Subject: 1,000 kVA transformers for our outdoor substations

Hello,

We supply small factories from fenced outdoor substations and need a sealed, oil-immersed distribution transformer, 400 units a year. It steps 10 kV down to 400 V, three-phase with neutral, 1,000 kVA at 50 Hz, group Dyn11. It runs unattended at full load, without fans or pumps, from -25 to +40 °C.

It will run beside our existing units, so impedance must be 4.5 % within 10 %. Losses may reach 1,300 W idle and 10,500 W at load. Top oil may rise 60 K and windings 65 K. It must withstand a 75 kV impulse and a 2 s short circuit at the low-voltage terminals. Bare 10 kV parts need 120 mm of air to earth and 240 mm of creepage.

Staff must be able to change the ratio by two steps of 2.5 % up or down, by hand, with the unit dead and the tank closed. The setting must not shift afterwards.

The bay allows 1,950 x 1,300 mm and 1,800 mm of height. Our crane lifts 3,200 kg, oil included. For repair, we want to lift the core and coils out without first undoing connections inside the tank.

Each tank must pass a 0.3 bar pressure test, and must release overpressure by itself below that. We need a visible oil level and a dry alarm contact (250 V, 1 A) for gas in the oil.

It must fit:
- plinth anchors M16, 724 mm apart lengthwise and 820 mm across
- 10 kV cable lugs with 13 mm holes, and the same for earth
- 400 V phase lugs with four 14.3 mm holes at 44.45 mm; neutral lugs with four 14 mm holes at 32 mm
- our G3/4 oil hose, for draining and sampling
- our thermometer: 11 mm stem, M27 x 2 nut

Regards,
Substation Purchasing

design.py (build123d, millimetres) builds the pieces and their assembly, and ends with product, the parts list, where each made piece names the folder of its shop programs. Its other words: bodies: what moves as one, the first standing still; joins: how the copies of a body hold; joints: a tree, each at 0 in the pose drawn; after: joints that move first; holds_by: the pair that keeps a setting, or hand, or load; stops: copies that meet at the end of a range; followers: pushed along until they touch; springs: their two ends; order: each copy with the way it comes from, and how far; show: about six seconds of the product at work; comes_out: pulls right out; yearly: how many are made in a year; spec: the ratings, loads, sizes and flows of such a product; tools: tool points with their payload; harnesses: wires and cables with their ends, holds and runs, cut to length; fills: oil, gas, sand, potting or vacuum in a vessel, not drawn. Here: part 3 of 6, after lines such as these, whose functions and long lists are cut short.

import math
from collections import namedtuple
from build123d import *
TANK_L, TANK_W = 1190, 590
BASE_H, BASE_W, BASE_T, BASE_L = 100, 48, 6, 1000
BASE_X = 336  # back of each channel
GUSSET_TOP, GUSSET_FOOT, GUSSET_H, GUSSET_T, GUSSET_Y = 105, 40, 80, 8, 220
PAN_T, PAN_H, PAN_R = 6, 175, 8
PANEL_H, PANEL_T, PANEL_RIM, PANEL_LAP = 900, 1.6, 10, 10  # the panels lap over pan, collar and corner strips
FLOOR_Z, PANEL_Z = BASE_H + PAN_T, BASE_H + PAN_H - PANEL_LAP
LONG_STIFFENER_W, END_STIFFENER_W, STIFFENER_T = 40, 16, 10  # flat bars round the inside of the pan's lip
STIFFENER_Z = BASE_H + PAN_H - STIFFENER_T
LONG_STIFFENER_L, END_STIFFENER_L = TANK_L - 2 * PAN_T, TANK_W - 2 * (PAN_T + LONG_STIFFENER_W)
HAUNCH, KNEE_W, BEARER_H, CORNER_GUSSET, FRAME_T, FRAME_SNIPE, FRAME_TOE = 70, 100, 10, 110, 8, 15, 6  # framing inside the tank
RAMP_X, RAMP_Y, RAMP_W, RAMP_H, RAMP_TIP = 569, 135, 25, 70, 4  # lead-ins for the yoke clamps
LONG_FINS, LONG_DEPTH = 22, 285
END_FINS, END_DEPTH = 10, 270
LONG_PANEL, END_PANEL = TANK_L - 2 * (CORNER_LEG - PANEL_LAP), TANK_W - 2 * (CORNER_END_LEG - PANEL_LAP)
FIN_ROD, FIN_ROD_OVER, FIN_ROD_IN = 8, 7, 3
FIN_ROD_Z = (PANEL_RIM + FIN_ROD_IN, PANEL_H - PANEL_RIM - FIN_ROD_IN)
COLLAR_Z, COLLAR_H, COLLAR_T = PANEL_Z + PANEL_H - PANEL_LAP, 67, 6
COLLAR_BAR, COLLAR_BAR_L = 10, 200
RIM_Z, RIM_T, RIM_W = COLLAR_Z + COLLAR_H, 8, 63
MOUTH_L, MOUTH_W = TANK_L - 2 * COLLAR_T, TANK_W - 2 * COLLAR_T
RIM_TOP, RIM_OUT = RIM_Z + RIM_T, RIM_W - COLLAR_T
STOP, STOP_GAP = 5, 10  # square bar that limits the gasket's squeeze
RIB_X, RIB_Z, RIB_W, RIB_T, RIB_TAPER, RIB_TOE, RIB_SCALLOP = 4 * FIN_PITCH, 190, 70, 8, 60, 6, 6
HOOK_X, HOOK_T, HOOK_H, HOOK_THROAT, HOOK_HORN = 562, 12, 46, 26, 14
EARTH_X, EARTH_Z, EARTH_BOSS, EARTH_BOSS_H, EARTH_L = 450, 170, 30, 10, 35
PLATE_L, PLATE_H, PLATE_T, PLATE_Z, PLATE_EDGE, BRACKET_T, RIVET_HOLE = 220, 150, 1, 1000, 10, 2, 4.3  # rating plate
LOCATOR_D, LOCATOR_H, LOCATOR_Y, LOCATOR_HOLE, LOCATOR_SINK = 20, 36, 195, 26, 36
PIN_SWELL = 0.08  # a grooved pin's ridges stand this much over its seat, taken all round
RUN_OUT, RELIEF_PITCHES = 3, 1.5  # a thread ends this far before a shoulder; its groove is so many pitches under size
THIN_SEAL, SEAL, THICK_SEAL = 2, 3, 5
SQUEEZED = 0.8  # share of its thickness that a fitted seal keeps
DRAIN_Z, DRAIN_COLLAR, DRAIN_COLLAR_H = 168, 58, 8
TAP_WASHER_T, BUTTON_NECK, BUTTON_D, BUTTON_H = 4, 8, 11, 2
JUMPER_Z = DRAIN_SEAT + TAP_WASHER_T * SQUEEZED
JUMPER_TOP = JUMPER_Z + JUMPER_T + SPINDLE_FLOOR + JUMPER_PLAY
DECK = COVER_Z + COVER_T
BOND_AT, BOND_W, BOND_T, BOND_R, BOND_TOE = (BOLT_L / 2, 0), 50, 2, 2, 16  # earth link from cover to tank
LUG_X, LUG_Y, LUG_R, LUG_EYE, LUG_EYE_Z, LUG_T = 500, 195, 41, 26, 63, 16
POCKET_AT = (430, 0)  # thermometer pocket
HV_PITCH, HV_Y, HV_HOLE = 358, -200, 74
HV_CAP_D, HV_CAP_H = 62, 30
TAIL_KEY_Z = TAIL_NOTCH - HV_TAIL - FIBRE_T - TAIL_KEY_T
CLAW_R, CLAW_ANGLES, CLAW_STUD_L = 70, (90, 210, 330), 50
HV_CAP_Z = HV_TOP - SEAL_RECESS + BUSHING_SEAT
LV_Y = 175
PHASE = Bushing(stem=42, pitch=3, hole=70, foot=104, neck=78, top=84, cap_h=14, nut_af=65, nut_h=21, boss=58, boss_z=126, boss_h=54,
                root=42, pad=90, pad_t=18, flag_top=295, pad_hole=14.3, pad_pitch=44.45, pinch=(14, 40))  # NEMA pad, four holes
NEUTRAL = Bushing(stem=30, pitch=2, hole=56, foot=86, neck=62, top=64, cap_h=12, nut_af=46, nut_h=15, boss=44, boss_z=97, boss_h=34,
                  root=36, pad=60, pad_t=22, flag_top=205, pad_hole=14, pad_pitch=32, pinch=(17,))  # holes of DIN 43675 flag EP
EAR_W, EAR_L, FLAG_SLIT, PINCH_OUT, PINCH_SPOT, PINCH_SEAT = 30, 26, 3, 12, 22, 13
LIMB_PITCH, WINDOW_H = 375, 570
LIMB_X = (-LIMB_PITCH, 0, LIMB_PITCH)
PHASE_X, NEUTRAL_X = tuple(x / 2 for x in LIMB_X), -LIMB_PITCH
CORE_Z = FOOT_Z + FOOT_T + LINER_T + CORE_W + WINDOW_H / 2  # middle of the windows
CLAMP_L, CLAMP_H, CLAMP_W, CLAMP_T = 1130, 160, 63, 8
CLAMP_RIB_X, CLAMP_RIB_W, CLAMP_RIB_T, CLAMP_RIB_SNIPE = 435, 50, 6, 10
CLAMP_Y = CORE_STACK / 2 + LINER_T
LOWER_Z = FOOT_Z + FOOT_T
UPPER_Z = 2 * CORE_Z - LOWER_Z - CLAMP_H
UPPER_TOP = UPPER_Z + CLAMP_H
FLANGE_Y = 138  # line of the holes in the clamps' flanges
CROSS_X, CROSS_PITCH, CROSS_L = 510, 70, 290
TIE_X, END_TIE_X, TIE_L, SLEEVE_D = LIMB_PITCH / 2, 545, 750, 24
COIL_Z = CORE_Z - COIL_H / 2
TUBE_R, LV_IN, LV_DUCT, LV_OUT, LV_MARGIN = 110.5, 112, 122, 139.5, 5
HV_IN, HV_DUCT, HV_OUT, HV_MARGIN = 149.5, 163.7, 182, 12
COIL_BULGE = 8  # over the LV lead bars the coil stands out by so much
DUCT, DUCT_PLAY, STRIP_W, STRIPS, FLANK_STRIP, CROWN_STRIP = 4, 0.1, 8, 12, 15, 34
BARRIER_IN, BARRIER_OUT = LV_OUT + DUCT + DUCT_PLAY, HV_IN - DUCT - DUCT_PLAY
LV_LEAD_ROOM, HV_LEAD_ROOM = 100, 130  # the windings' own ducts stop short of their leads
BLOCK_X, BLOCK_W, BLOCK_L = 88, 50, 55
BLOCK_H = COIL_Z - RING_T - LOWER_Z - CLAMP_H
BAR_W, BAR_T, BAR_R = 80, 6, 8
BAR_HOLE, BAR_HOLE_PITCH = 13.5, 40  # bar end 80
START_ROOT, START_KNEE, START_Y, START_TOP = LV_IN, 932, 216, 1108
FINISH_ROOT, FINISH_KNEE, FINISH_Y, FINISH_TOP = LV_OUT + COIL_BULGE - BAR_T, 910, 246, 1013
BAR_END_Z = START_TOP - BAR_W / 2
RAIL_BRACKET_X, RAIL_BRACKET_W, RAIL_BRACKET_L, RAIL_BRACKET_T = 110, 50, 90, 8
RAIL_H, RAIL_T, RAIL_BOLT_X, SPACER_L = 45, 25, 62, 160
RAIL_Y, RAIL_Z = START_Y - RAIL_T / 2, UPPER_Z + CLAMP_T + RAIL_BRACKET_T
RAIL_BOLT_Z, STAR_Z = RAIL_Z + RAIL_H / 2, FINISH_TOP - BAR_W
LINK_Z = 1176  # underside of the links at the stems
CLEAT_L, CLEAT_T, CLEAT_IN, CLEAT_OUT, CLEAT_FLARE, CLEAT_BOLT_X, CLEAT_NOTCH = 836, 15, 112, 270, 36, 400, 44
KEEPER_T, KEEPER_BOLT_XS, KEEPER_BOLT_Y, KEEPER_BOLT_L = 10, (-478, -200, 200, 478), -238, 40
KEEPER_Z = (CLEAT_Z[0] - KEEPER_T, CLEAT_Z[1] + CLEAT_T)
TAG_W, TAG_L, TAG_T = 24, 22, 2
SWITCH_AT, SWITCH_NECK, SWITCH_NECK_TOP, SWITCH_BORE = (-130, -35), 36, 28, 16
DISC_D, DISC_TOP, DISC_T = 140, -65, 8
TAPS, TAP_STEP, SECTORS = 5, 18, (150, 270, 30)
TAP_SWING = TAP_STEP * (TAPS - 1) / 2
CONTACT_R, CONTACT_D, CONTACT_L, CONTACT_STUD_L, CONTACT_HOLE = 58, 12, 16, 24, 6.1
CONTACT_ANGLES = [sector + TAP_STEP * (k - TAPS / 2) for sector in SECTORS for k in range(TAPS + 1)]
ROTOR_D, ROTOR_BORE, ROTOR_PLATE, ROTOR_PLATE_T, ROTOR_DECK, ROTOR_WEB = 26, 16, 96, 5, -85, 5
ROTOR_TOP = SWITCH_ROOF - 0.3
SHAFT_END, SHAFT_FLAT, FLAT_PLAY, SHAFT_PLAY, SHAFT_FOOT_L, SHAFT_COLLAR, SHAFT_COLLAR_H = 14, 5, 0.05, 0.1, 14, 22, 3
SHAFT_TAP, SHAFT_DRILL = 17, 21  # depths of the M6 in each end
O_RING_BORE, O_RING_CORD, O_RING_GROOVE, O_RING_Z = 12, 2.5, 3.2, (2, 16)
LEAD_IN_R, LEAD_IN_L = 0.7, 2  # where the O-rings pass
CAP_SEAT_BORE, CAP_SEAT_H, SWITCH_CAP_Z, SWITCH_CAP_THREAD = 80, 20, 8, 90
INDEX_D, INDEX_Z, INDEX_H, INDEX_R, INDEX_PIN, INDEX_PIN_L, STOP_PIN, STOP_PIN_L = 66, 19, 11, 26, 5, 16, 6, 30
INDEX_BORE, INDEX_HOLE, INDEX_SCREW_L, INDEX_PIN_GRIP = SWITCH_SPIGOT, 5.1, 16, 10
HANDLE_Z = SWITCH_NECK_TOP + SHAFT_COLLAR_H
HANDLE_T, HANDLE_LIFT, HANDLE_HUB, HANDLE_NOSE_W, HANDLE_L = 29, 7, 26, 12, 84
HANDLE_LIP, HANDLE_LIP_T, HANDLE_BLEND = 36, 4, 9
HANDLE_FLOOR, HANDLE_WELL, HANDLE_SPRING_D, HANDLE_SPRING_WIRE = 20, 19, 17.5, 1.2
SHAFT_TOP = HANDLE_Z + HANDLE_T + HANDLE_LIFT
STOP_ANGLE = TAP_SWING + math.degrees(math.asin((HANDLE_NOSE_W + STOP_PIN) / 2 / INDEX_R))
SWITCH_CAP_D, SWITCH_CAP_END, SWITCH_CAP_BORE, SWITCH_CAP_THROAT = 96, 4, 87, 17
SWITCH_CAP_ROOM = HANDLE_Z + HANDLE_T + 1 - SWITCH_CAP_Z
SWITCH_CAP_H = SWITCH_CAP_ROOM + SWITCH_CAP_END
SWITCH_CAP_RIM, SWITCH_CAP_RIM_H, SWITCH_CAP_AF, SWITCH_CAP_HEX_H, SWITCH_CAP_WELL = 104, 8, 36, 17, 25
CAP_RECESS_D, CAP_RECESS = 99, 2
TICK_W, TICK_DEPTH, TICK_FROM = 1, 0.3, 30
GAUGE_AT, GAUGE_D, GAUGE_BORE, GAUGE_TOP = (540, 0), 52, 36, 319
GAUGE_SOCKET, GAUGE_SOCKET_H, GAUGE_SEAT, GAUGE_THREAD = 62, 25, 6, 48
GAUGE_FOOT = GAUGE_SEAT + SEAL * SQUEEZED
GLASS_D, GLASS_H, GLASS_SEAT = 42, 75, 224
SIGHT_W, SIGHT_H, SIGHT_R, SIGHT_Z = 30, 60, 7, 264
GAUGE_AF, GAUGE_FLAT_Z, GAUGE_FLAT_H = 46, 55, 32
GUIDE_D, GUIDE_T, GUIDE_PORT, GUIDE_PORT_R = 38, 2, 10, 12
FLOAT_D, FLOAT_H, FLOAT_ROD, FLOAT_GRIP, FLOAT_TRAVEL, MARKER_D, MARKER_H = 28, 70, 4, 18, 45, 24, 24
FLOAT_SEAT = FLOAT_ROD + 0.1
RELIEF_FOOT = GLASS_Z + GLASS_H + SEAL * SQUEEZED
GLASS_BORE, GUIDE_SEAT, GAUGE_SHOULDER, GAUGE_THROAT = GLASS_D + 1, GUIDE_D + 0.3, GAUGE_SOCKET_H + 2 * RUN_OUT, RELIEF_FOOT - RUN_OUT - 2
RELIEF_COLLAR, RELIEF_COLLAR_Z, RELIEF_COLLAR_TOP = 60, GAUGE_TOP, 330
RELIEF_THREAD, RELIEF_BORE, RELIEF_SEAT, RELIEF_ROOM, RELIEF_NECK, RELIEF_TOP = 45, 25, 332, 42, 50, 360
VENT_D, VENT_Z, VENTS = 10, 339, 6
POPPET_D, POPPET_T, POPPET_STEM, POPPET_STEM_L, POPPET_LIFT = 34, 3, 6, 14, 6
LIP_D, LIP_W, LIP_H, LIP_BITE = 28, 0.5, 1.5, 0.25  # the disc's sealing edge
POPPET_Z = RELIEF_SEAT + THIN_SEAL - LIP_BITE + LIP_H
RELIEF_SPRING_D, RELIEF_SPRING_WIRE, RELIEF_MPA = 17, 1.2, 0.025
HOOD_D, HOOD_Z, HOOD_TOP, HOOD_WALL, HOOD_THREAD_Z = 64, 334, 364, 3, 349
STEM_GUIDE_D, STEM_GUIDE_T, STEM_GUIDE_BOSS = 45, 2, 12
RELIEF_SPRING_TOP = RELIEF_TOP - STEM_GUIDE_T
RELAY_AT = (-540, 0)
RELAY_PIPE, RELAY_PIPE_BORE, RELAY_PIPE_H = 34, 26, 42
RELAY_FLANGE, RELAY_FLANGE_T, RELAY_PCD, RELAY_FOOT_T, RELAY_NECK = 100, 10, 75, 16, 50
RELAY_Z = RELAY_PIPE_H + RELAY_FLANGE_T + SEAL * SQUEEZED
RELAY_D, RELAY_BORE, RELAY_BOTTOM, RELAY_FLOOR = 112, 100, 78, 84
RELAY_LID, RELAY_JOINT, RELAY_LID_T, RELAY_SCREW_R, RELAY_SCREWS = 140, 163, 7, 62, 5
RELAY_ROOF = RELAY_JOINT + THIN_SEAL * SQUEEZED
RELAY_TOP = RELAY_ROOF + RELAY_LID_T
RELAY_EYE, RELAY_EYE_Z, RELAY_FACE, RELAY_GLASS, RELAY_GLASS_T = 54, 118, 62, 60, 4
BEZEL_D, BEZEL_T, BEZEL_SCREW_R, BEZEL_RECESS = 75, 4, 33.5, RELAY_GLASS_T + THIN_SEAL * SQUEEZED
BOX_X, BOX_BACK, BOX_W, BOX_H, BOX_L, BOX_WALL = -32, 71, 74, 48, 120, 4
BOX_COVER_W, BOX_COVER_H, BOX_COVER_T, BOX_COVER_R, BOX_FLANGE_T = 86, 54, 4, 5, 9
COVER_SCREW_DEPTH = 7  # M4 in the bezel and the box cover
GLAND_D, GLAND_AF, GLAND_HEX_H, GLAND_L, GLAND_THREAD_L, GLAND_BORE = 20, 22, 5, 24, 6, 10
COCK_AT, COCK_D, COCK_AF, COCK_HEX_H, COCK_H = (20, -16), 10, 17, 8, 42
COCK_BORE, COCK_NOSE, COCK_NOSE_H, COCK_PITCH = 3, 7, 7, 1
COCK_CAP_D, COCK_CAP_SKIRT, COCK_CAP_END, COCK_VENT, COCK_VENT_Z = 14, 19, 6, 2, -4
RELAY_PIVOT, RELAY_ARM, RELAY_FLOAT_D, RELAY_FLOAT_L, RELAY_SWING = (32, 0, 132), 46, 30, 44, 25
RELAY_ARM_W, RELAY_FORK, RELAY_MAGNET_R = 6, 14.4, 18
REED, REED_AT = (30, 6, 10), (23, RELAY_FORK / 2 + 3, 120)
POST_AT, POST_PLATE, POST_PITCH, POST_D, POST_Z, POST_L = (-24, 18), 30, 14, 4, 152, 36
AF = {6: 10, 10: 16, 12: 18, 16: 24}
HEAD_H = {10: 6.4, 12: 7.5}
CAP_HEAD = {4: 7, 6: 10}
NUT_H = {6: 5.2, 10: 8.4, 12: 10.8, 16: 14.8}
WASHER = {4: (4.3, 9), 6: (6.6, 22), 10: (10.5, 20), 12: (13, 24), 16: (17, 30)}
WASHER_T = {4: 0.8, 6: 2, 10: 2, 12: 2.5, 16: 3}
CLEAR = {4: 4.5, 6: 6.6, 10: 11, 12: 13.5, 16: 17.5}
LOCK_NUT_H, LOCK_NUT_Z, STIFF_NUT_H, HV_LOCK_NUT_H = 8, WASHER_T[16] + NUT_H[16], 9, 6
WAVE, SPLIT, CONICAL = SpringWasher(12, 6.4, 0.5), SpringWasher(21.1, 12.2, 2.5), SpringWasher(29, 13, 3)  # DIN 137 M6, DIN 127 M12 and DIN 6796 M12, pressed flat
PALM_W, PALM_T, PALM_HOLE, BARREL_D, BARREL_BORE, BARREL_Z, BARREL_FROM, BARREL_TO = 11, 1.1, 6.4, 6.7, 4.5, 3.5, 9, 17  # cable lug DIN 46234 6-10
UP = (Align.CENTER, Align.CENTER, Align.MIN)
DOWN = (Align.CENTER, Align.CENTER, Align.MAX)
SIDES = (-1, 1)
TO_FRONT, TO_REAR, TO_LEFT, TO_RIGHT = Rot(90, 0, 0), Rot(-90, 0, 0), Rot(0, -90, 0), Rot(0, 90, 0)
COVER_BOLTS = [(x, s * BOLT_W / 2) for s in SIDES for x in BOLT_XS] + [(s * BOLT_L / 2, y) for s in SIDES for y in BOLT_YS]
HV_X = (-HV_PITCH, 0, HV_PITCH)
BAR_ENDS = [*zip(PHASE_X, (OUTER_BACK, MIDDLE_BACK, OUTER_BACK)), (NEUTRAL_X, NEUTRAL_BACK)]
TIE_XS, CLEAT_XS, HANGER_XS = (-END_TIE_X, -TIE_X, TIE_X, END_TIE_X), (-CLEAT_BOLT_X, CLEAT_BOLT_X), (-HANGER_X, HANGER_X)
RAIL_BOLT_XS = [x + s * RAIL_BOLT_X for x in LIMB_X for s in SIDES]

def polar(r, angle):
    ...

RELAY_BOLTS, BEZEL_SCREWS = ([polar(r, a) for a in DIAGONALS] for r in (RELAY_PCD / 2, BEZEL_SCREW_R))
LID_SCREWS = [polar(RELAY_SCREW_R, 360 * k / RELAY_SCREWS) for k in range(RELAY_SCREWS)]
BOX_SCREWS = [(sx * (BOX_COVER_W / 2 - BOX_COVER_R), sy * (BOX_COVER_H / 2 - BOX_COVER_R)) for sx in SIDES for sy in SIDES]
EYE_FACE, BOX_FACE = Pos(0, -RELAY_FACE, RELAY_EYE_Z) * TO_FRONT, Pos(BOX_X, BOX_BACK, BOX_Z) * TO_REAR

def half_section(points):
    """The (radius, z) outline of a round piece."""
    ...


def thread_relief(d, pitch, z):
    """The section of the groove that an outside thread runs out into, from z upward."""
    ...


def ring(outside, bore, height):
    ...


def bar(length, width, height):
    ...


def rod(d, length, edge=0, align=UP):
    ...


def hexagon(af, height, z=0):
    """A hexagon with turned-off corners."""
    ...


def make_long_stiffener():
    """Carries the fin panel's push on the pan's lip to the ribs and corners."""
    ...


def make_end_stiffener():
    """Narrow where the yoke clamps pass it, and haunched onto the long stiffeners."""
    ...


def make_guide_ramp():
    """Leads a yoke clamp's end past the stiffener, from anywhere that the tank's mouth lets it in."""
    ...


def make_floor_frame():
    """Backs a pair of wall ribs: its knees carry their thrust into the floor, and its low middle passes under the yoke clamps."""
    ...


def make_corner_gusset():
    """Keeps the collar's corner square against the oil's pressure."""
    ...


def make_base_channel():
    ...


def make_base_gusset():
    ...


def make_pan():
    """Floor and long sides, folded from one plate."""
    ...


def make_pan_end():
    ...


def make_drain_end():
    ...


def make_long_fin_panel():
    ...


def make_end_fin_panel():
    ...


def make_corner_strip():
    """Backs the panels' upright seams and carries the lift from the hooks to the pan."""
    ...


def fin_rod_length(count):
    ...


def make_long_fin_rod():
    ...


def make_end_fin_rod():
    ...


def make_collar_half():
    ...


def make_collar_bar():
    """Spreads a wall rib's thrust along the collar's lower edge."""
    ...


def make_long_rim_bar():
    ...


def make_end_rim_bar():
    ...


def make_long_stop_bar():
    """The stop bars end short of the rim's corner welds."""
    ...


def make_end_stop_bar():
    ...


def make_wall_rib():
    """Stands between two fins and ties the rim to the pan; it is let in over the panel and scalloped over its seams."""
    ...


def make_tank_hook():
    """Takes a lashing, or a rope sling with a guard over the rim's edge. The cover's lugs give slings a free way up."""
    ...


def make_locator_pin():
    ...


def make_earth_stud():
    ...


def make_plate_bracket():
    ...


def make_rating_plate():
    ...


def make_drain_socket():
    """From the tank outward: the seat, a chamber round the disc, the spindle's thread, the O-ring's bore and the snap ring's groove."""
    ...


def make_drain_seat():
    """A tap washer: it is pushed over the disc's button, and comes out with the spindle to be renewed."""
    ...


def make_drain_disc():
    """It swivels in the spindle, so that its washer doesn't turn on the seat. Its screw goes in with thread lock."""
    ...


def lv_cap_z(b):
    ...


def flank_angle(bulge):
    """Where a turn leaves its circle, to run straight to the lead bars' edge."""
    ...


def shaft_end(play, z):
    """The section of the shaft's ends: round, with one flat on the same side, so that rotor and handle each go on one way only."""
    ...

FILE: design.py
def make_switch_shaft():
    foot, end, journal = ROTOR_TOP - SHAFT_FOOT_L, (SHAFT_END - FLAT_PLAY) / 2, (SWITCH_BORE - SHAFT_PLAY) / 2
    with BuildPart() as p:
        extrude(shaft_end(FLAT_PLAY, foot), SHAFT_TOP - foot)
        revolve(half_section([(0, foot), (end - 0.5, foot), (end + 1, foot + 1.5), (end + 1, SHAFT_TOP - 1.5), (end - 0.5, SHAFT_TOP), (0, SHAFT_TOP)]),
                Axis.Z, mode=Mode.INTERSECT)
        revolve(half_section([(0, ROTOR_TOP), (end, ROTOR_TOP), (journal, ROTOR_TOP + 1.5 * LEAD_IN_L), (journal, SWITCH_NECK_TOP), (0, SWITCH_NECK_TOP)]), Axis.Z)
        with Locations((0, 0, SWITCH_NECK_TOP)):
            Cylinder(SHAFT_COLLAR / 2, SHAFT_COLLAR_H, align=UP)
        groove = ring(SWITCH_BORE, O_RING_BORE, O_RING_GROOVE)
        with Locations([(0, 0, z - O_RING_GROOVE / 2) for z in O_RING_Z]):
            add(groove, mode=Mode.SUBTRACT)
        with Locations((0, 0, foot), (0, 0, SHAFT_TOP)):
            Cylinder(6 / 2, 2 * SHAFT_TAP, mode=Mode.SUBTRACT)
            Cylinder(5 / 2, 2 * SHAFT_DRILL, mode=Mode.SUBTRACT)
    return p.part


def make_cap_seat():
    """Welded to the cover round the switch, so that the cap's torque never reaches the switch's nut and gasket."""
    with BuildPart() as p:
        Cylinder(SWITCH_CAP_RIM / 2, SWITCH_CAP_Z, align=UP)
        Cylinder(SWITCH_CAP_THREAD / 2, CAP_SEAT_H, align=UP)
        chamfer(p.edges().sort_by(Axis.Z)[-1], 1.3)
        revolve(thread_relief(SWITCH_CAP_THREAD, 2, SWITCH_CAP_Z), Axis.Z, mode=Mode.SUBTRACT)
        Hole(CAP_SEAT_BORE / 2)
    return p.part


def make_index_ring():
    """A hole and a tick for each tap, and two holes for the stop pins; its set screw, put in with thread lock, stands in the base's keyway."""
    with BuildPart() as p:
        add(ring(INDEX_D, INDEX_BORE, INDEX_H))
        chamfer(p.edges().filter_by(GeomType.CIRCLE).group_by(Axis.Z)[-1], 0.5)
        with PolarLocations(INDEX_R, TAPS, 270 - TAP_SWING, 2 * TAP_SWING, endpoint=True):
            Hole(INDEX_HOLE / 2)
        with BuildSketch(Plane.XY.offset(INDEX_H)):
            with PolarLocations(INDEX_D / 2, TAPS, 270 - TAP_SWING, 2 * TAP_SWING, endpoint=True):
                SlotCenterToCenter(INDEX_D - 2 * TICK_FROM, TICK_W)
        extrude(amount=-TICK_DEPTH, mode=Mode.SUBTRACT)
        with Locations([polar(INDEX_R, 270 + s * STOP_ANGLE) for s in SIDES]):
            Hole(STOP_PIN / 2)
        with Locations((0, INDEX_D / 2, INDEX_H / 2)):
            Cylinder(6 / 2, INDEX_D / 2, rotation=(90, 0, 0), align=UP, mode=Mode.SUBTRACT)
    return p.part


def handle_outline(hub):
    with BuildSketch() as s:
        SlotOverall(HANDLE_L, HANDLE_NOSE_W, rotation=90)
        Circle(hub / 2)
        fillet([v for v in s.vertices() if 1 < abs(v.Y) < hub / 2], HANDLE_BLEND)
    return s.sketch


def make_tap_handle():
    """It is lifted by the lip round its hub, and turned by its wings."""
    with BuildPart() as p:
        extrude(handle_outline(HANDLE_HUB), HANDLE_T, dir=(0, 0, 1))
        with BuildSketch(Plane.XY.offset(HANDLE_T)):
            add(handle_outline(HANDLE_LIP))
        extrude(amount=-HANDLE_LIP_T)
        extrude(shaft_end(0, 0), HANDLE_T, mode=Mode.SUBTRACT)
        with Locations((0, 0, HANDLE_FLOOR)):
            Cylinder(HANDLE_WELL / 2, HANDLE_T, align=UP, mode=Mode.SUBTRACT)
        with Locations((0, -INDEX_R)):
            Hole(INDEX_PIN / 2)
    return p.part


def make_handle_spring():
    return ring(HANDLE_SPRING_D, HANDLE_SPRING_D - 2 * HANDLE_SPRING_WIRE, SHAFT_TOP - HANDLE_Z - HANDLE_FLOOR)


def make_switch_cap():
    """Its rim stops on the seat. Between two taps the handle stands high, and the roof meets it two turns before the cap is shut."""
    screw, bore, rim, recess = SWITCH_CAP_THREAD / 2, SWITCH_CAP_BORE / 2, SWITCH_CAP_RIM / 2, CAP_RECESS_D / 2
    with BuildPart() as p:
        revolve(half_section([(screw, CAP_RECESS), (recess, CAP_RECESS), (recess, 0), (rim, 0), (rim, SWITCH_CAP_RIM_H, 2), (SWITCH_CAP_D / 2, SWITCH_CAP_RIM_H),
                              (SWITCH_CAP_D / 2, SWITCH_CAP_H, 2), (0, SWITCH_CAP_H), (0, SWITCH_CAP_ROOM), (bore, SWITCH_CAP_ROOM),
                              (bore, SWITCH_CAP_THROAT), (screw, SWITCH_CAP_THROAT)]), Axis.Z)
        add(hexagon(SWITCH_CAP_AF, SWITCH_CAP_END + SWITCH_CAP_HEX_H, SWITCH_CAP_ROOM))
        Cylinder(SWITCH_CAP_WELL / 2, SWITCH_CAP_ROOM + SWITCH_CAP_HEX_H, align=UP, mode=Mode.SUBTRACT)
    return p.part


def make_switch_cap_seal():
    """Closed-cell EPDM sponge, which a hand squeezes by a third."""
    return ring(CAP_RECESS_D - 1, SWITCH_CAP_THREAD, SEAL)


# ================================================================ Oil gauge and relief valve

def make_gauge_socket():
    """Also the filler."""
    with BuildPart() as p:
        add(ring(GAUGE_SOCKET, GAUGE_BORE, GAUGE_SOCKET_H))
        with Locations((0, 0, GAUGE_SEAT)):
            Cylinder(GAUGE_THREAD / 2, GAUGE_SOCKET_H, align=UP, mode=Mode.SUBTRACT)
    return p.part


def make_gauge_tube():
    """It has a sight to the front and to the rear, and flats for a spanner."""
    guide, glass, shoulder = GUIDE_SEAT / 2, GLASS_BORE / 2, GAUGE_SHOULDER
    with BuildPart() as p:
        revolve(half_section([(GAUGE_BORE / 2, GAUGE_FOOT), (GAUGE_THREAD / 2 - 1.3, GAUGE_FOOT), (GAUGE_THREAD / 2, GAUGE_FOOT + 1.3),
                              (GAUGE_THREAD / 2, shoulder), (GAUGE_D / 2, shoulder),
                              (GAUGE_D / 2, GAUGE_TOP), (RELIEF_THREAD / 2, GAUGE_TOP), (RELIEF_THREAD / 2, GAUGE_THROAT), (glass, GAUGE_THROAT),
                              (glass, GLASS_SEAT), (guide, GLASS_SEAT), (guide, GLASS_SEAT - GUIDE_T), (GAUGE_BORE / 2, GLASS_SEAT - GUIDE_T)]), Axis.Z)
        with BuildSketch(Plane.XZ):
            with Locations((0, SIGHT_Z)):
                RectangleRounded(SIGHT_W, SIGHT_H, SIGHT_R)
            with Locations((0, GAUGE_FLAT_Z)), GridLocations(GAUGE_AF + GAUGE_FLAT_H, 0, 2, 1):
                RectangleRounded(GAUGE_FLAT_H, GAUGE_FLAT_H, SIGHT_R)
        extrude(amount=GAUGE_D, both=True, mode=Mode.SUBTRACT)
    return p.part


def make_gauge_foot_seal():
    return ring(GAUGE_THREAD - 1, GAUGE_BORE, SEAL)


def make_gauge_glass():
    return ring(GLASS_D, GAUGE_BORE, GLASS_H)


def make_glass_seal():
    return ring(GLASS_D + 0.8, GAUGE_BORE, SEAL)


def make_float_guide():
    """Guides the rod, stops the float at the top and the marker at the bottom, and lets oil and gas through."""
    with BuildPart() as p:
        add(ring(GUIDE_D, FLOAT_ROD + 0.3, GUIDE_T))
        with PolarLocations(GUIDE_PORT_R, 6):
            Hole(GUIDE_PORT / 2)
    return p.part


def make_gauge_float():
    with BuildPart() as p:
        Cylinder(FLOAT_D / 2, FLOAT_H, align=DOWN)
        fillet(p.edges().filter_by(GeomType.CIRCLE), 9)
        Cylinder(FLOAT_SEAT / 2, FLOAT_GRIP, align=DOWN, mode=Mode.SUBTRACT)
    return p.part


def make_float_rod():
    return rod(FLOAT_ROD, 2 * FLOAT_GRIP + GUIDE_T + FLOAT_TRAVEL)


def make_level_marker():
    with BuildPart() as p:
        add(rod(MARKER_D, MARKER_H, 1))
        Cylinder(FLOAT_SEAT / 2, FLOAT_GRIP, align=UP, mode=Mode.SUBTRACT)
    return p.part


def make_relief_body():
    """Its collar stops on the gauge tube, which sets the squeeze of the glass's seals."""
    foot, neck = RELIEF_THREAD / 2, RELIEF_NECK / 2
    with BuildPart() as p:
        revolve(half_section([(RELIEF_BORE / 2, RELIEF_FOOT), (foot - 1, RELIEF_FOOT), (foot, RELIEF_FOOT + 1), (foot, RELIEF_COLLAR_Z),
                              (RELIEF_COLLAR / 2, RELIEF_COLLAR_Z), (RELIEF_COLLAR / 2, RELIEF_COLLAR_TOP, 2), (neck, RELIEF_COLLAR_TOP), (neck, RELIEF_TOP - 1),
                              (neck - 1, RELIEF_TOP), (STEM_GUIDE_D / 2, RELIEF_TOP), (STEM_GUIDE_D / 2, RELIEF_SPRING_TOP), (RELIEF_ROOM / 2, RELIEF_SPRING_TOP),
                              (RELIEF_ROOM / 2, RELIEF_SEAT), (RELIEF_BORE / 2, RELIEF_SEAT)]), Axis.Z)
        revolve(thread_relief(RELIEF_THREAD, 1.5, RELIEF_COLLAR_Z - RUN_OUT), Axis.Z, mode=Mode.SUBTRACT)
        with Locations((0, 0, VENT_Z)), PolarLocations(RELIEF_NECK / 2, VENTS, 180 / VENTS):
            Cylinder(VENT_D / 2, RELIEF_NECK - RELIEF_ROOM + 4, rotation=(0, 90, 0), mode=Mode.SUBTRACT)
    return p.part


def make_relief_disc():
    """Its narrow lip bears on the soft seal with over ten times the pressure that it holds."""
    inside, outside = (LIP_D - LIP_W) / 2, (LIP_D + LIP_W) / 2
    with BuildPart() as p:
        Cylinder(POPPET_D / 2, POPPET_T, align=UP)
        Cylinder(POPPET_STEM / 2 - 0.1, POPPET_T + POPPET_STEM_L, align=UP)
        chamfer(p.edges().sort_by(Axis.Z)[-1], 0.5)
        revolve(half_section([(inside, 0), (inside, -LIP_H), (outside, -LIP_H), (outside + LIP_H, 0)]), Axis.Z)
    return p.part


def make_relief_seal():
    return ring(RELIEF_ROOM - 1, RELIEF_BORE, THIN_SEAL)


def make_relief_spring():
    return ring(RELIEF_SPRING_D, RELIEF_SPRING_D - 2 * RELIEF_SPRING_WIRE, RELIEF_SPRING_TOP - POPPET_Z - POPPET_T)


def make_relief_guide():
    """Seats the spring, guides the disc's stem and limits its lift."""
    with BuildPart() as p:
        Cylinder(STEM_GUIDE_D / 2 - 0.1, STEM_GUIDE_T, align=UP)
        Cylinder(STEM_GUIDE_BOSS / 2, RELIEF_SPRING_TOP - POPPET_Z - POPPET_T - POPPET_LIFT, align=DOWN)
        chamfer(p.edges().sort_by(Axis.Z)[0], 0.5)
        Hole(POPPET_STEM / 2)
    return p.part


def make_relief_hood():
    """Holds the guide down and keeps rain from the vents."""
    skirt = HOOD_D / 2 - HOOD_WALL
    with BuildPart() as p:
        revolve(half_section([(skirt, HOOD_Z), (HOOD_D / 2, HOOD_Z), (HOOD_D / 2, HOOD_TOP, 4), (0, HOOD_TOP), (0, RELIEF_TOP), (RELIEF_NECK / 2, RELIEF_TOP),
                              (RELIEF_NECK / 2, HOOD_THREAD_Z), (skirt, HOOD_THREAD_Z)]), Axis.Z)
    return p.part


# ================================================================ Gas relay

def make_relay_pipe():
    return ring(RELAY_PIPE, RELAY_PIPE_BORE, RELAY_PIPE_H)


def screwed_ring(outside, bore, height, screws, hole):
    with BuildPart() as p:
        add(ring(outside, bore, height))
        with Locations(screws):
            Hole(hole / 2)
    return p.part


def relay_flange(thickness, hole):
    return screwed_ring(RELAY_FLANGE, RELAY_PIPE_BORE, thickness, RELAY_BOLTS, hole)  # flange DN25 PN6


def make_relay_flange():
    return relay_flange(RELAY_FLANGE_T, CLEAR[10])


def make_relay_gasket():
    return relay_flange(SEAL, CLEAR[10])


def make_gas_relay():
    """The bought unit's float chamber, with a boss for the sight glass."""
    body, lid, neck, room, inlet = RELAY_D / 2, RELAY_LID / 2, RELAY_NECK / 2, RELAY_BORE / 2, RELAY_PIPE_BORE / 2
    foot, rim = RELAY_Z + RELAY_FOOT_T, RELAY_JOINT - RELAY_LID_T
    flange = relay_flange(RELAY_FOOT_T, 10)
    with BuildPart() as p:
        with Locations((0, 0, RELAY_Z)):
            add(flange)
        revolve(half_section([(0, foot), (neck, foot), (neck, RELAY_BOTTOM), (body, RELAY_BOTTOM, 10), (body, rim), (lid, rim, 2), (lid, RELAY_JOINT),
                              (0, RELAY_JOINT)]), Axis.Z)
        with Locations(EYE_FACE):
            Cylinder(BEZEL_D / 2, RELAY_FACE, align=DOWN)
            Cylinder(RELAY_EYE / 2, RELAY_FACE, align=DOWN, mode=Mode.SUBTRACT)
            Cylinder(RELAY_GLASS / 2 + 0.2, BEZEL_RECESS, align=DOWN, mode=Mode.SUBTRACT)
            with Locations(BEZEL_SCREWS):
                Cylinder(4 / 2, COVER_SCREW_DEPTH, align=DOWN, mode=Mode.SUBTRACT)
        revolve(half_section([(0, RELAY_Z), (inlet, RELAY_Z), (inlet, RELAY_FLOOR), (room, RELAY_FLOOR, 4), (room, RELAY_JOINT), (0, RELAY_JOINT)]),
                Axis.Z, mode=Mode.SUBTRACT)
        with Locations([(x, y, rim) for x, y in LID_SCREWS]):
            Cylinder(6 / 2, RELAY_LID_T, align=UP, mode=Mode.SUBTRACT)
    return p.part


def make_relay_window():
    return rod(RELAY_GLASS, RELAY_GLASS_T)


def make_relay_window_seal():
    return ring(RELAY_GLASS, RELAY_EYE, THIN_SEAL)


def make_relay_bezel():
    return screwed_ring(BEZEL_D, RELAY_EYE, BEZEL_T, BEZEL_SCREWS, CLEAR[4])


def make_relay_lid_seal():
    return screwed_ring(RELAY_LID - THIN_SEAL, RELAY_BORE, THIN_SEAL, LID_SCREWS, CLEAR[6])


def make_relay_lid():
    """It carries the terminal box, which opens to the rear, and the float's bracket."""
    with BuildPart() as p:
        with Locations((0, 0, RELAY_ROOF)):
            Cylinder(RELAY_LID / 2, RELAY_LID_T, align=UP)
        fillet(p.edges().sort_by(Axis.Z)[-1], 2)
        for width, height, depth, mode in ((BOX_W, BOX_H, BOX_L, Mode.ADD), (BOX_COVER_W, BOX_COVER_H, BOX_FLANGE_T, Mode.ADD),
                                           (BOX_W - 2 * BOX_WALL, BOX_H - 2 * BOX_WALL, BOX_L - BOX_WALL, Mode.SUBTRACT)):
            with BuildSketch(Plane(BOX_FACE)):
                RectangleRounded(width, height, BOX_COVER_R)
            extrude(amount=-depth, mode=mode)
        with Locations(BOX_FACE), Locations(BOX_SCREWS):
            Cylinder(4 / 2, COVER_SCREW_DEPTH, align=DOWN, mode=Mode.SUBTRACT)
        for places, d in ((LID_SCREWS, CLEAR[6]), ([POST_AT], POST_PLATE), ([COCK_AT], COCK_D)):
            with Locations([(x, y, RELAY_ROOF) for x, y in places]):
                Cylinder(d / 2, RELAY_LID_T, align=UP, mode=Mode.SUBTRACT)
        with Locations([(RELAY_PIVOT[0], s * (RELAY_FORK / 2 - 2), RELAY_ROOF) for s in SIDES]):
            Box(12, 4, RELAY_ROOF - RELAY_PIVOT[2] + 6, align=DOWN)
        with Locations(RELAY_PIVOT):
            Cylinder(2, 8, rotation=(90, 0, 0))
    return p.part


def box_plate(thickness):
    with BuildPart() as p:
        with BuildSketch():
            RectangleRounded(BOX_COVER_W, BOX_COVER_H, BOX_COVER_R)
            with Locations(BOX_SCREWS):
                Circle(CLEAR[4] / 2, mode=Mode.SUBTRACT)
        extrude(amount=thickness)
    return p.part

def make_relay_box_seal():
    with BuildPart() as p:
        add(box_plate(THIN_SEAL))
        Box(BOX_W - 2 * BOX_WALL, BOX_H - 2 * BOX_WALL, THIN_SEAL, align=UP, mode=Mode.SUBTRACT)
    return p.part


def make_relay_box_cover():
    with BuildPart() as p:
        add(box_plate(BOX_COVER_T))
        Hole(GLAND_D / 2)
    return p.part


def make_relay_gland():
    with BuildPart() as p:  # cable gland M20
        with Locations((0, 0, -GLAND_THREAD_L)):
            Cylinder(GLAND_D / 2, GLAND_THREAD_L + GLAND_L, align=UP)
        fillet(p.edges().sort_by(Axis.Z)[-1], 4)
        add(hexagon(GLAND_AF, GLAND_HEX_H))
        add(hexagon(GLAND_AF, 2 * GLAND_HEX_H, GLAND_HEX_H + RUN_OUT))
        Hole(GLAND_BORE / 2)
    return p.part


def make_relay_gland_plug():
    """Shuts the gland until the site's cable is fitted."""
    return rod(GLAND_BORE, GLAND_L)


def make_relay_cock():
    """Its origin is the seat at its top."""
    with BuildPart() as p:
        Cylinder(COCK_NOSE / 2, COCK_NOSE_H, align=DOWN)
        with Locations((0, 0, -COCK_NOSE_H)):
            Cylinder(COCK_D / 2, COCK_H + RELAY_LID_T - COCK_NOSE_H, align=DOWN)
        add(hexagon(COCK_AF, COCK_HEX_H, -COCK_H))
        Hole(COCK_BORE / 2)
    return p.part


def make_relay_cock_seal():
    return rod(COCK_D - 1, THIN_SEAL, align=DOWN)


def make_relay_cock_cap():
    """Backed off, it opens the hole in its side, by which the gas is drawn off."""
    with BuildPart() as p:
        revolve(half_section([(COCK_D / 2, -COCK_CAP_SKIRT), (COCK_CAP_D / 2, -COCK_CAP_SKIRT), (COCK_CAP_D / 2, COCK_CAP_END, 2), (0, COCK_CAP_END),
                              (0, THIN_SEAL * SQUEEZED), (COCK_D / 2, THIN_SEAL * SQUEEZED)]), Axis.Z)
        with Locations(Pos(0, 0, COCK_VENT_Z) * TO_REAR):
            Cylinder(COCK_VENT / 2, COCK_CAP_D, align=UP, mode=Mode.SUBTRACT)
    return p.part


def make_relay_reed():
    return bar(*REED)


def make_relay_feedthrough():
    with BuildPart() as p:
        Cylinder(POST_PLATE / 2, RELAY_LID_T + THIN_SEAL, align=UP)
        with GridLocations(0, POST_PITCH, 1, 2):
            Hole(POST_D / 2)
    return p.part


def make_relay_terminal():
    nut = hexagon(7, 3.2, POST_L - 8)
    with BuildPart() as p:
        Cylinder(POST_D / 2, POST_L, align=UP)
        add(nut)
    return p.part


def make_relay_float():
    with BuildPart() as p:
        with BuildSketch(Plane.XZ):
            with Locations((-RELAY_ARM / 2, 0)):
                SlotCenterToCenter(RELAY_ARM, 9)
            Circle(2.05, mode=Mode.SUBTRACT)
        extrude(amount=RELAY_ARM_W / 2, both=True)
        with Locations((-RELAY_MAGNET_R, 0, 0)):  # its magnet sinks beside the reed
            Cylinder(3, RELAY_ARM_W, rotation=(-90, 0, 0), align=UP)
        with Locations((-RELAY_ARM, 0, 0)):
            Cylinder(RELAY_FLOAT_D / 2, RELAY_FLOAT_L, rotation=(90, 0, 0))
    return p.part


# ================================================================ Standard parts

def make_bolt(d, length):
    with BuildPart() as p:
        Cylinder(d / 2, length, align=DOWN)
        chamfer(p.edges().sort_by(Axis.Z)[0], 0.6)
        add(hexagon(AF[d], HEAD_H[d]))
    return p.part


def make_nut(d, af=None, height=None):
    with BuildPart() as p:
        add(hexagon(af or AF[d], height or NUT_H[d]))
        Hole(d / 2)
    return p.part


def make_washer(d):
    return ring(WASHER[d][1], WASHER[d][0], WASHER_T[d])


def make_grooved_pin(d, length):
    """ISO 8741, with its grooved half at z = 0."""
    with BuildPart() as p:
        add(rod(d, length, 0.5))
        with Locations((0, 0, 1)):
            Cylinder((d + PIN_SWELL) / 2, length / 2 - 1, align=UP)
    return p.part


def make_weld_stud():
    with BuildPart() as p:  # ISO 13918 PD M10, with its weld collar
        Cylinder(5, CLAW_STUD_L, align=UP)
        Cylinder(7, 3, align=UP)
    return p.part


def make_tap_lug():
    with BuildPart() as p:
        with BuildSketch():
            Circle(PALM_W / 2)
            Rectangle(BARREL_FROM + PALM_T, BARREL_BORE, align=(Align.MIN, Align.CENTER))
            Circle(PALM_HOLE / 2, mode=Mode.SUBTRACT)
        extrude(amount=PALM_T)
        with BuildSketch(Plane.YZ.offset(BARREL_FROM)):
            with Locations((0, BARREL_Z)):
                Circle(BARREL_D / 2)
                Circle(BARREL_BORE / 2, mode=Mode.SUBTRACT)
        extrude(amount=BARREL_TO - BARREL_FROM)
    return p.part


def make_cap_screw(d, length):
    with BuildPart() as p:  # ISO 4762
        Cylinder(d / 2, length, align=DOWN)
        Cylinder(CAP_HEAD[d] / 2, d, align=UP)
        with BuildSketch(Plane.XY.offset(d)):
            RegularPolygon((d - 1) / 2, 6, major_radius=False)
        extrude(amount=-0.55 * d, mode=Mode.SUBTRACT)
    return p.part


def make_set_screw():
    with BuildPart() as p:  # ISO 4026 M6
        add(rod(6, INDEX_SCREW_L, 0.6, DOWN))
        with BuildSketch():
            RegularPolygon(1.5, 6, major_radius=False)
        extrude(amount=-6, mode=Mode.SUBTRACT)
    return p.part


def make_rivet():
    grip = PLATE_T + BRACKET_T
    with BuildPart() as p:
        revolve(half_section([(0, 2.4), (0, -grip - 2.4), (3.5, -grip - 2.4, 2.3), (3.5, -grip), (2, -grip), (2, 0), (3.5, 0), (3.5, 2.4, 2.3)]), Axis.Z)
    return p.part


def make_o_ring(bore, cord):
    with BuildPart() as p:
        Torus((bore + cord) / 2, cord / 2)
    return p.part


# ================================================================ Places

def at(places, piece):
    return [place * piece for place in places]


def row(count, pitch, middle):
    return [middle + pitch * (k - (count - 1) / 2) for k in range(count)]


def up(places, *heights):
    """The places, each moved along its own z by each height."""
    return [place * Pos(0, 0, z) for place in places for z in heights]


def duct_strips(r, bulge=COIL_BULGE):
    """The strips that lie on one turn: round its circle, then on its two flanks, then two on its crown."""
    flank, middle = flank_angle(bulge), r + DUCT / 2
    angles = [360 * (k + 0.5) / STRIPS for k in range(STRIPS)]
    return ([Rot(0, 0, a) * Pos(middle, 0) for a in angles if not flank < a < 180 - flank]
            + [Rot(0, 0, 90 + s * (flank - 90)) * Pos(middle, s * FLANK_STRIP) for s in SIDES]
            + [Rot(0, 0, 90) * Pos(middle + bulge, s * CROWN_STRIP) for s in SIDES])


HALF_TURNS = [Rot(0, 0, 180), Rot(0, 0, 0)]  # front or left first, then rear or right
FLIP = Rot(0, 180, 0)
ON_EDGE = Plane.YZ.location
LONG_TIP, END_TIP = TANK_W / 2 + LONG_DEPTH, TANK_L / 2 + END_DEPTH
QUARTERS = [Rot(0, 0, 180), Rot(180, 0, 0), FLIP, Pos()]  # front left, front right, rear left, rear right
CORNERS = [Pos(0, 0, PANEL_Z + PANEL_H / 2) * turn * Pos(TANK_L / 2, TANK_W / 2) for turn in QUARTERS]

DRAIN = [Pos(-TANK_L / 2, 0, DRAIN_Z) * TO_LEFT]
EARTH = [Pos(EARTH_X, TANK_W / 2, EARTH_Z) * TO_REAR]
PLATE = [Pos(0, LONG_TIP, PLATE_Z) * TO_REAR]
RIVETS = [PLATE[0] * Pos(sx * (PLATE_L / 2 - PLATE_EDGE), sy * (PLATE_H / 2 - PLATE_EDGE), BRACKET_T + PLATE_T) for sx in SIDES for sy in SIDES]
LUGS = [Pos(sx * LUG_X, sy * LUG_Y, DECK) for sy in SIDES for sx in SIDES]
DECK_SEATS = [Pos(*xy, DECK + BOND_T * (xy == BOND_AT)) for xy in COVER_BOLTS]
RIM_SEATS = [Pos(*xy, RIM_Z - BOND_T * (xy == BOND_AT)) * FLIP for xy in COVER_BOLTS]

LIMBS = [Pos(x, 0, COIL_Z) for x in LIMB_X]
COIL_DUCTS = [duct_strips(LV_DUCT, BAR_T)[:-2], duct_strips(LV_OUT), duct_strips(BARRIER_OUT),
              [place for place in duct_strips(HV_DUCT) if place.position.Y > 0 or abs(place.position.X) > HV_LEAD_ROOM / 2]]
DUCT_STRIPS = [limb * place for limb in LIMBS for duct in COIL_DUCTS for place in duct]
BLOCKS = [Pos(x + sx * BLOCK_X, sy * (CLAMP_Y + 2 + BLOCK_L / 2), z)
          for z in (LOWER_Z + CLAMP_H, UPPER_Z - BLOCK_H) for x in LIMB_X for sy in SIDES for sx in SIDES]
CROSS_RODS = [Pos(sx * CROSS_X, 0, z + (CLAMP_H + sz * CROSS_PITCH) / 2) for z in (LOWER_Z, UPPER_Z) for sx in SIDES for sz in SIDES]
CROSS_SEATS = [place * way * Pos(0, 0, CLAMP_Y + CLAMP_T) for way in (TO_FRONT, TO_REAR) for place in CROSS_RODS]
TIE_RODS = [Pos(x, s * FLANGE_Y, CORE_Z) for s in SIDES for x in TIE_XS]
TIE_SEATS = [place * way * Pos(0, 0, UPPER_Z + CLAMP_T - CORE_Z) for way in (FLIP, Pos()) for place in TIE_RODS]
HANGERS = [Pos(x, s * FLANGE_Y) for s in SIDES for x in HANGER_XS]
HANGER_SEATS = [place * seat for seat in (Pos(0, 0, UPPER_TOP), Pos(0, 0, UPPER_TOP - CLAMP_T) * FLIP) for place in HANGERS]
FOOT_SEATS = [Pos(x, s * FLANGE_Y, LOWER_Z + CLAMP_T) for s in SIDES for x in LIMB_X]
CLAMP_RIBS = [t * Pos(s * CLAMP_RIB_X - CLAMP_RIB_T / 2, CLAMP_Y + CLAMP_T, z + CLAMP_T) * ON_EDGE for z in (LOWER_Z, UPPER_Z) for t in HALF_TURNS for s in SIDES]
YOKE_TIES = [Pos(s * TIE_X, 0, UPPER_TOP) for s in SIDES]
YOKE_TIE_SEATS = [place * Pos(0, s * FLANGE_Y) for s in SIDES for place in YOKE_TIES]
CLEAT_SEATS = [Pos(x, y, z) for y, z in ((-FLANGE_Y, UPPER_Z + CLAMP_T), (-FLANGE_Y, UPPER_TOP), (FLANGE_Y, UPPER_TOP)) for x in CLEAT_XS]
KEEPER_HEADS = [Pos(x, KEEPER_BOLT_Y) * seat for seat in (Pos(0, 0, KEEPER_Z[0]) * FLIP, Pos(0, 0, KEEPER_Z[1] + KEEPER_T)) for x in KEEPER_BOLT_XS]
KEEPER_SEATS = [place * FLIP for place in up(KEEPER_HEADS, -KEEPER_T - CLEAT_T)]
STRAP = [Pos(0, -FLANGE_Y, UPPER_TOP)]
RAIL_HEADS = [Pos(x, FINISH_Y, RAIL_BOLT_Z) * TO_REAR for x in RAIL_BOLT_XS] + [Pos(s * RAIL_BRACKET_X, RAIL_Y, RAIL_Z - RAIL_BRACKET_T) * FLIP for s in SIDES]
RAIL_SEATS = [Pos(x, START_Y - RAIL_T, RAIL_BOLT_Z) * TO_FRONT for x in RAIL_BOLT_XS] + [Pos(s * RAIL_BRACKET_X, RAIL_Y, RAIL_Z + RAIL_H) for s in SIDES]
BAR_SEATS = [Pos(x + sx * BAR_HOLE_PITCH / 2, y - BAR_T, BAR_END_Z + sz * BAR_HOLE_PITCH / 2) * TO_REAR for x, y in BAR_ENDS for sz in SIDES for sx in SIDES]

HV = [Pos(x, HV_Y, DECK) for x in HV_X]
CLAWS = [place * Rot(0, 0, a) * Pos(CLAW_R, 0) for place in HV for a in CLAW_ANGLES]
HV_NUT_Z = HV_CAP_Z + HV_CAP_H + WASHER_T[12]
HV_TERMINAL_Z = HV_NUT_Z + NUT_H[12] + HV_LOCK_NUT_H
HV_TAIL_NUT_Z = TAIL_KEY_Z - NUT_H[12]
TAG_WASHER_Z = HV_TAIL_NUT_Z - TAG_T - CONICAL.t
LV = [Pos(x, LV_Y, DECK) for x in PHASE_X]
STAR = [Pos(NEUTRAL_X, LV_Y, DECK)]
PINCH_SEATS = [place * Pos(-PINCH_SEAT, b.boss / 2 + PINCH_OUT, b.boss_z + z) * TO_LEFT for places, b in ((LV, PHASE), (STAR, NEUTRAL)) for place in places for z in b.pinch]

SWITCH = [Pos(*SWITCH_AT, DECK)]
CONTACTS = [SWITCH[0] * Rot(0, 0, a) * Pos(CONTACT_R, 0) for a in CONTACT_ANGLES]
TAP_LUGS = up(CONTACTS, DISC_TOP + NUT_H[6])
POLES = [SWITCH[0] * Rot(0, 0, a) for a in SECTORS]
SHAFT_SEATS = [SWITCH[0] * Pos(0, 0, ROTOR_TOP - SHAFT_FOOT_L - ROTOR_WEB) * FLIP] + up(SWITCH, SHAFT_TOP + WASHER_T[6])
GAUGE = [Pos(*GAUGE_AT, DECK)]
POCKET = [Pos(*POCKET_AT, DECK)]
RELAY = [Pos(*RELAY_AT, DECK)]
RELAY_SEATS = [RELAY[0] * Pos(x, y, RELAY_PIPE_H) * FLIP for x, y in RELAY_BOLTS]
EYE, BOX, COCK = [RELAY[0] * EYE_FACE], [RELAY[0] * BOX_FACE], [RELAY[0] * Pos(*COCK_AT, RELAY_TOP + COCK_H)]
BOX_COVER = up(BOX, THIN_SEAL * SQUEEZED)
SMALL_SCREW_SEATS = [EYE[0] * Pos(x, y, BEZEL_T) for x, y in BEZEL_SCREWS] + [BOX_COVER[0] * Pos(x, y, BOX_COVER_T) for x, y in BOX_SCREWS]
POSTS = [RELAY[0] * Pos(POST_AT[0], POST_AT[1] + s * POST_PITCH / 2, POST_Z) for s in SIDES]


def stem_nut_heights(b, spring):
    """Under the connector and its spring washer, over the connector, and on the cap."""
    return LINK_Z - spring.t - b.nut_h - DECK, LINK_Z + BAR_T - DECK, lv_cap_z(b) + b.cap_h


if __name__ == "__main__":
    nut = {d: make_nut(d) for d in NUT_H}
    washer = {d: make_washer(d) for d in WASHER}
    bolt_10x30, screw_6x16, lock_nut = make_bolt(10, 30), make_cap_screw(6, 16), make_nut(16, height=LOCK_NUT_H)
    stiff_nut = make_nut(10, height=STIFF_NUT_H)
    assembly = Compound(children=[
        Pos(0, 0, BASE_H) * make_pan(),  # Pan-1
        Pos(-TANK_L / 2, 0, FLOOR_Z) * ON_EDGE * make_drain_end(),  # Drain end-1
        Pos(TANK_L / 2 - PAN_T, 0, FLOOR_Z) * ON_EDGE * make_pan_end(),  # Pan end-1
        *at([t * Pos(0, (END_STIFFENER_L + LONG_STIFFENER_W) / 2, STIFFENER_Z) for t in HALF_TURNS], make_long_stiffener()),  # Long stiffener
        *at([t * Pos(LONG_STIFFENER_L / 2, 0, STIFFENER_Z) for t in HALF_TURNS], make_end_stiffener()),  # End stiffener
        *at([t * Pos(RAMP_X, s * RAMP_Y + FRAME_T / 2, STIFFENER_Z + STIFFENER_T) * TO_FRONT for t in HALF_TURNS for s in SIDES], make_guide_ramp()),  # Guide ramp
        *at([Pos(s * RIB_X - FRAME_T / 2, 0, FLOOR_Z) * ON_EDGE for s in SIDES], make_floor_frame()),  # Floor frame
        *at([t * Pos(BASE_X, 0) for t in HALF_TURNS], make_base_channel()),  # Base channel
        *at([t * Pos(BASE_X, s * GUSSET_Y + GUSSET_T / 2, BASE_H) * TO_FRONT for t in HALF_TURNS for s in SIDES], make_base_gusset()),  # Base gusset
        *at([t * Pos(-LONG_PANEL / 2, TANK_W / 2, PANEL_Z) for t in HALF_TURNS], make_long_fin_panel()),  # Long fin panel
        *at([t * Pos(TANK_L / 2, END_PANEL / 2, PANEL_Z) * Rot(0, 0, -90) for t in HALF_TURNS], make_end_fin_panel()),  # End fin panel
        *at(CORNERS, make_corner_strip()),  # Corner strip
        *at([t * Pos(-fin_rod_length(LONG_FINS) / 2, LONG_TIP + FIN_ROD / 2, PANEL_Z + z) * TO_RIGHT for t in HALF_TURNS for z in FIN_ROD_Z], make_long_fin_rod()),  # Long fin rod
        *at([t * Pos(END_TIP + FIN_ROD / 2, -fin_rod_length(END_FINS) / 2, PANEL_Z + z) * TO_REAR for t in HALF_TURNS for z in FIN_ROD_Z], make_end_fin_rod()),  # End fin rod
        *at(up(HALF_TURNS, COLLAR_Z), make_collar_half()),  # Collar half
        *at([Pos(0, 0, COLLAR_Z + FRAME_T / 2) * turn * Pos(MOUTH_L / 2, MOUTH_W / 2, -FRAME_T / 2) for turn in QUARTERS], make_corner_gusset()),  # Corner gusset
        *at([t * Pos(s * RIB_X, (MOUTH_W - COLLAR_BAR) / 2, COLLAR_Z) for t in HALF_TURNS for s in SIDES], make_collar_bar()),  # Collar bar
        *at([t * Pos(0, (MOUTH_W + RIM_W) / 2, RIM_Z) for t in HALF_TURNS], make_long_rim_bar()),  # Long rim bar
        *at([t * Pos((MOUTH_L + RIM_W) / 2, 0, RIM_Z) for t in HALF_TURNS], make_end_rim_bar()),  # End rim bar
        *at([t * Pos(0, (MOUTH_W + STOP) / 2, RIM_TOP) for t in HALF_TURNS], make_long_stop_bar()),  # Long stop bar
        *at([t * Pos((MOUTH_L + STOP) / 2, 0, RIM_TOP) for t in HALF_TURNS], make_end_stop_bar()),  # End stop bar
        *at([t * Pos(s * RIB_X - RIB_T / 2, TANK_W / 2, RIB_Z) * ON_EDGE for t in HALF_TURNS for s in SIDES], make_wall_rib()),  # Wall rib
        *at([t * Pos(s * HOOK_X - HOOK_T / 2, TANK_W / 2, RIM_Z) * ON_EDGE for t in HALF_TURNS for s in SIDES], make_tank_hook()),  # Tank hook
        *at([t * Pos(LIMB_PITCH, LOCATOR_Y, FLOOR_Z) for t in HALF_TURNS], make_locator_pin()),  # Locator pin
        *at(EARTH, make_earth_stud()),  # Earth stud
        *at(up(EARTH, EARTH_BOSS_H, EARTH_BOSS_H + WASHER_T[12]), washer[12]),  # Earth washer
        *at(up(EARTH, EARTH_BOSS_H + 2 * WASHER_T[12]), nut[12]),  # Earth nut
        *at(PLATE, make_plate_bracket()),  # Plate bracket
        *at(up(PLATE, BRACKET_T), make_rating_plate()),  # Rating plate
        *at(RIVETS, make_rivet()),  # Plate rivet
        *at(DRAIN, make_drain_socket()),  # Drain socket
        *at(up(DRAIN, JUMPER_Z - TAP_WASHER_T), make_drain_seat()),  # Drain seat
        *at(DRAIN, make_drain_disc()),  # Drain disc
        *at(up(DRAIN, JUMPER_TOP), washer[4]),  # Disc washer
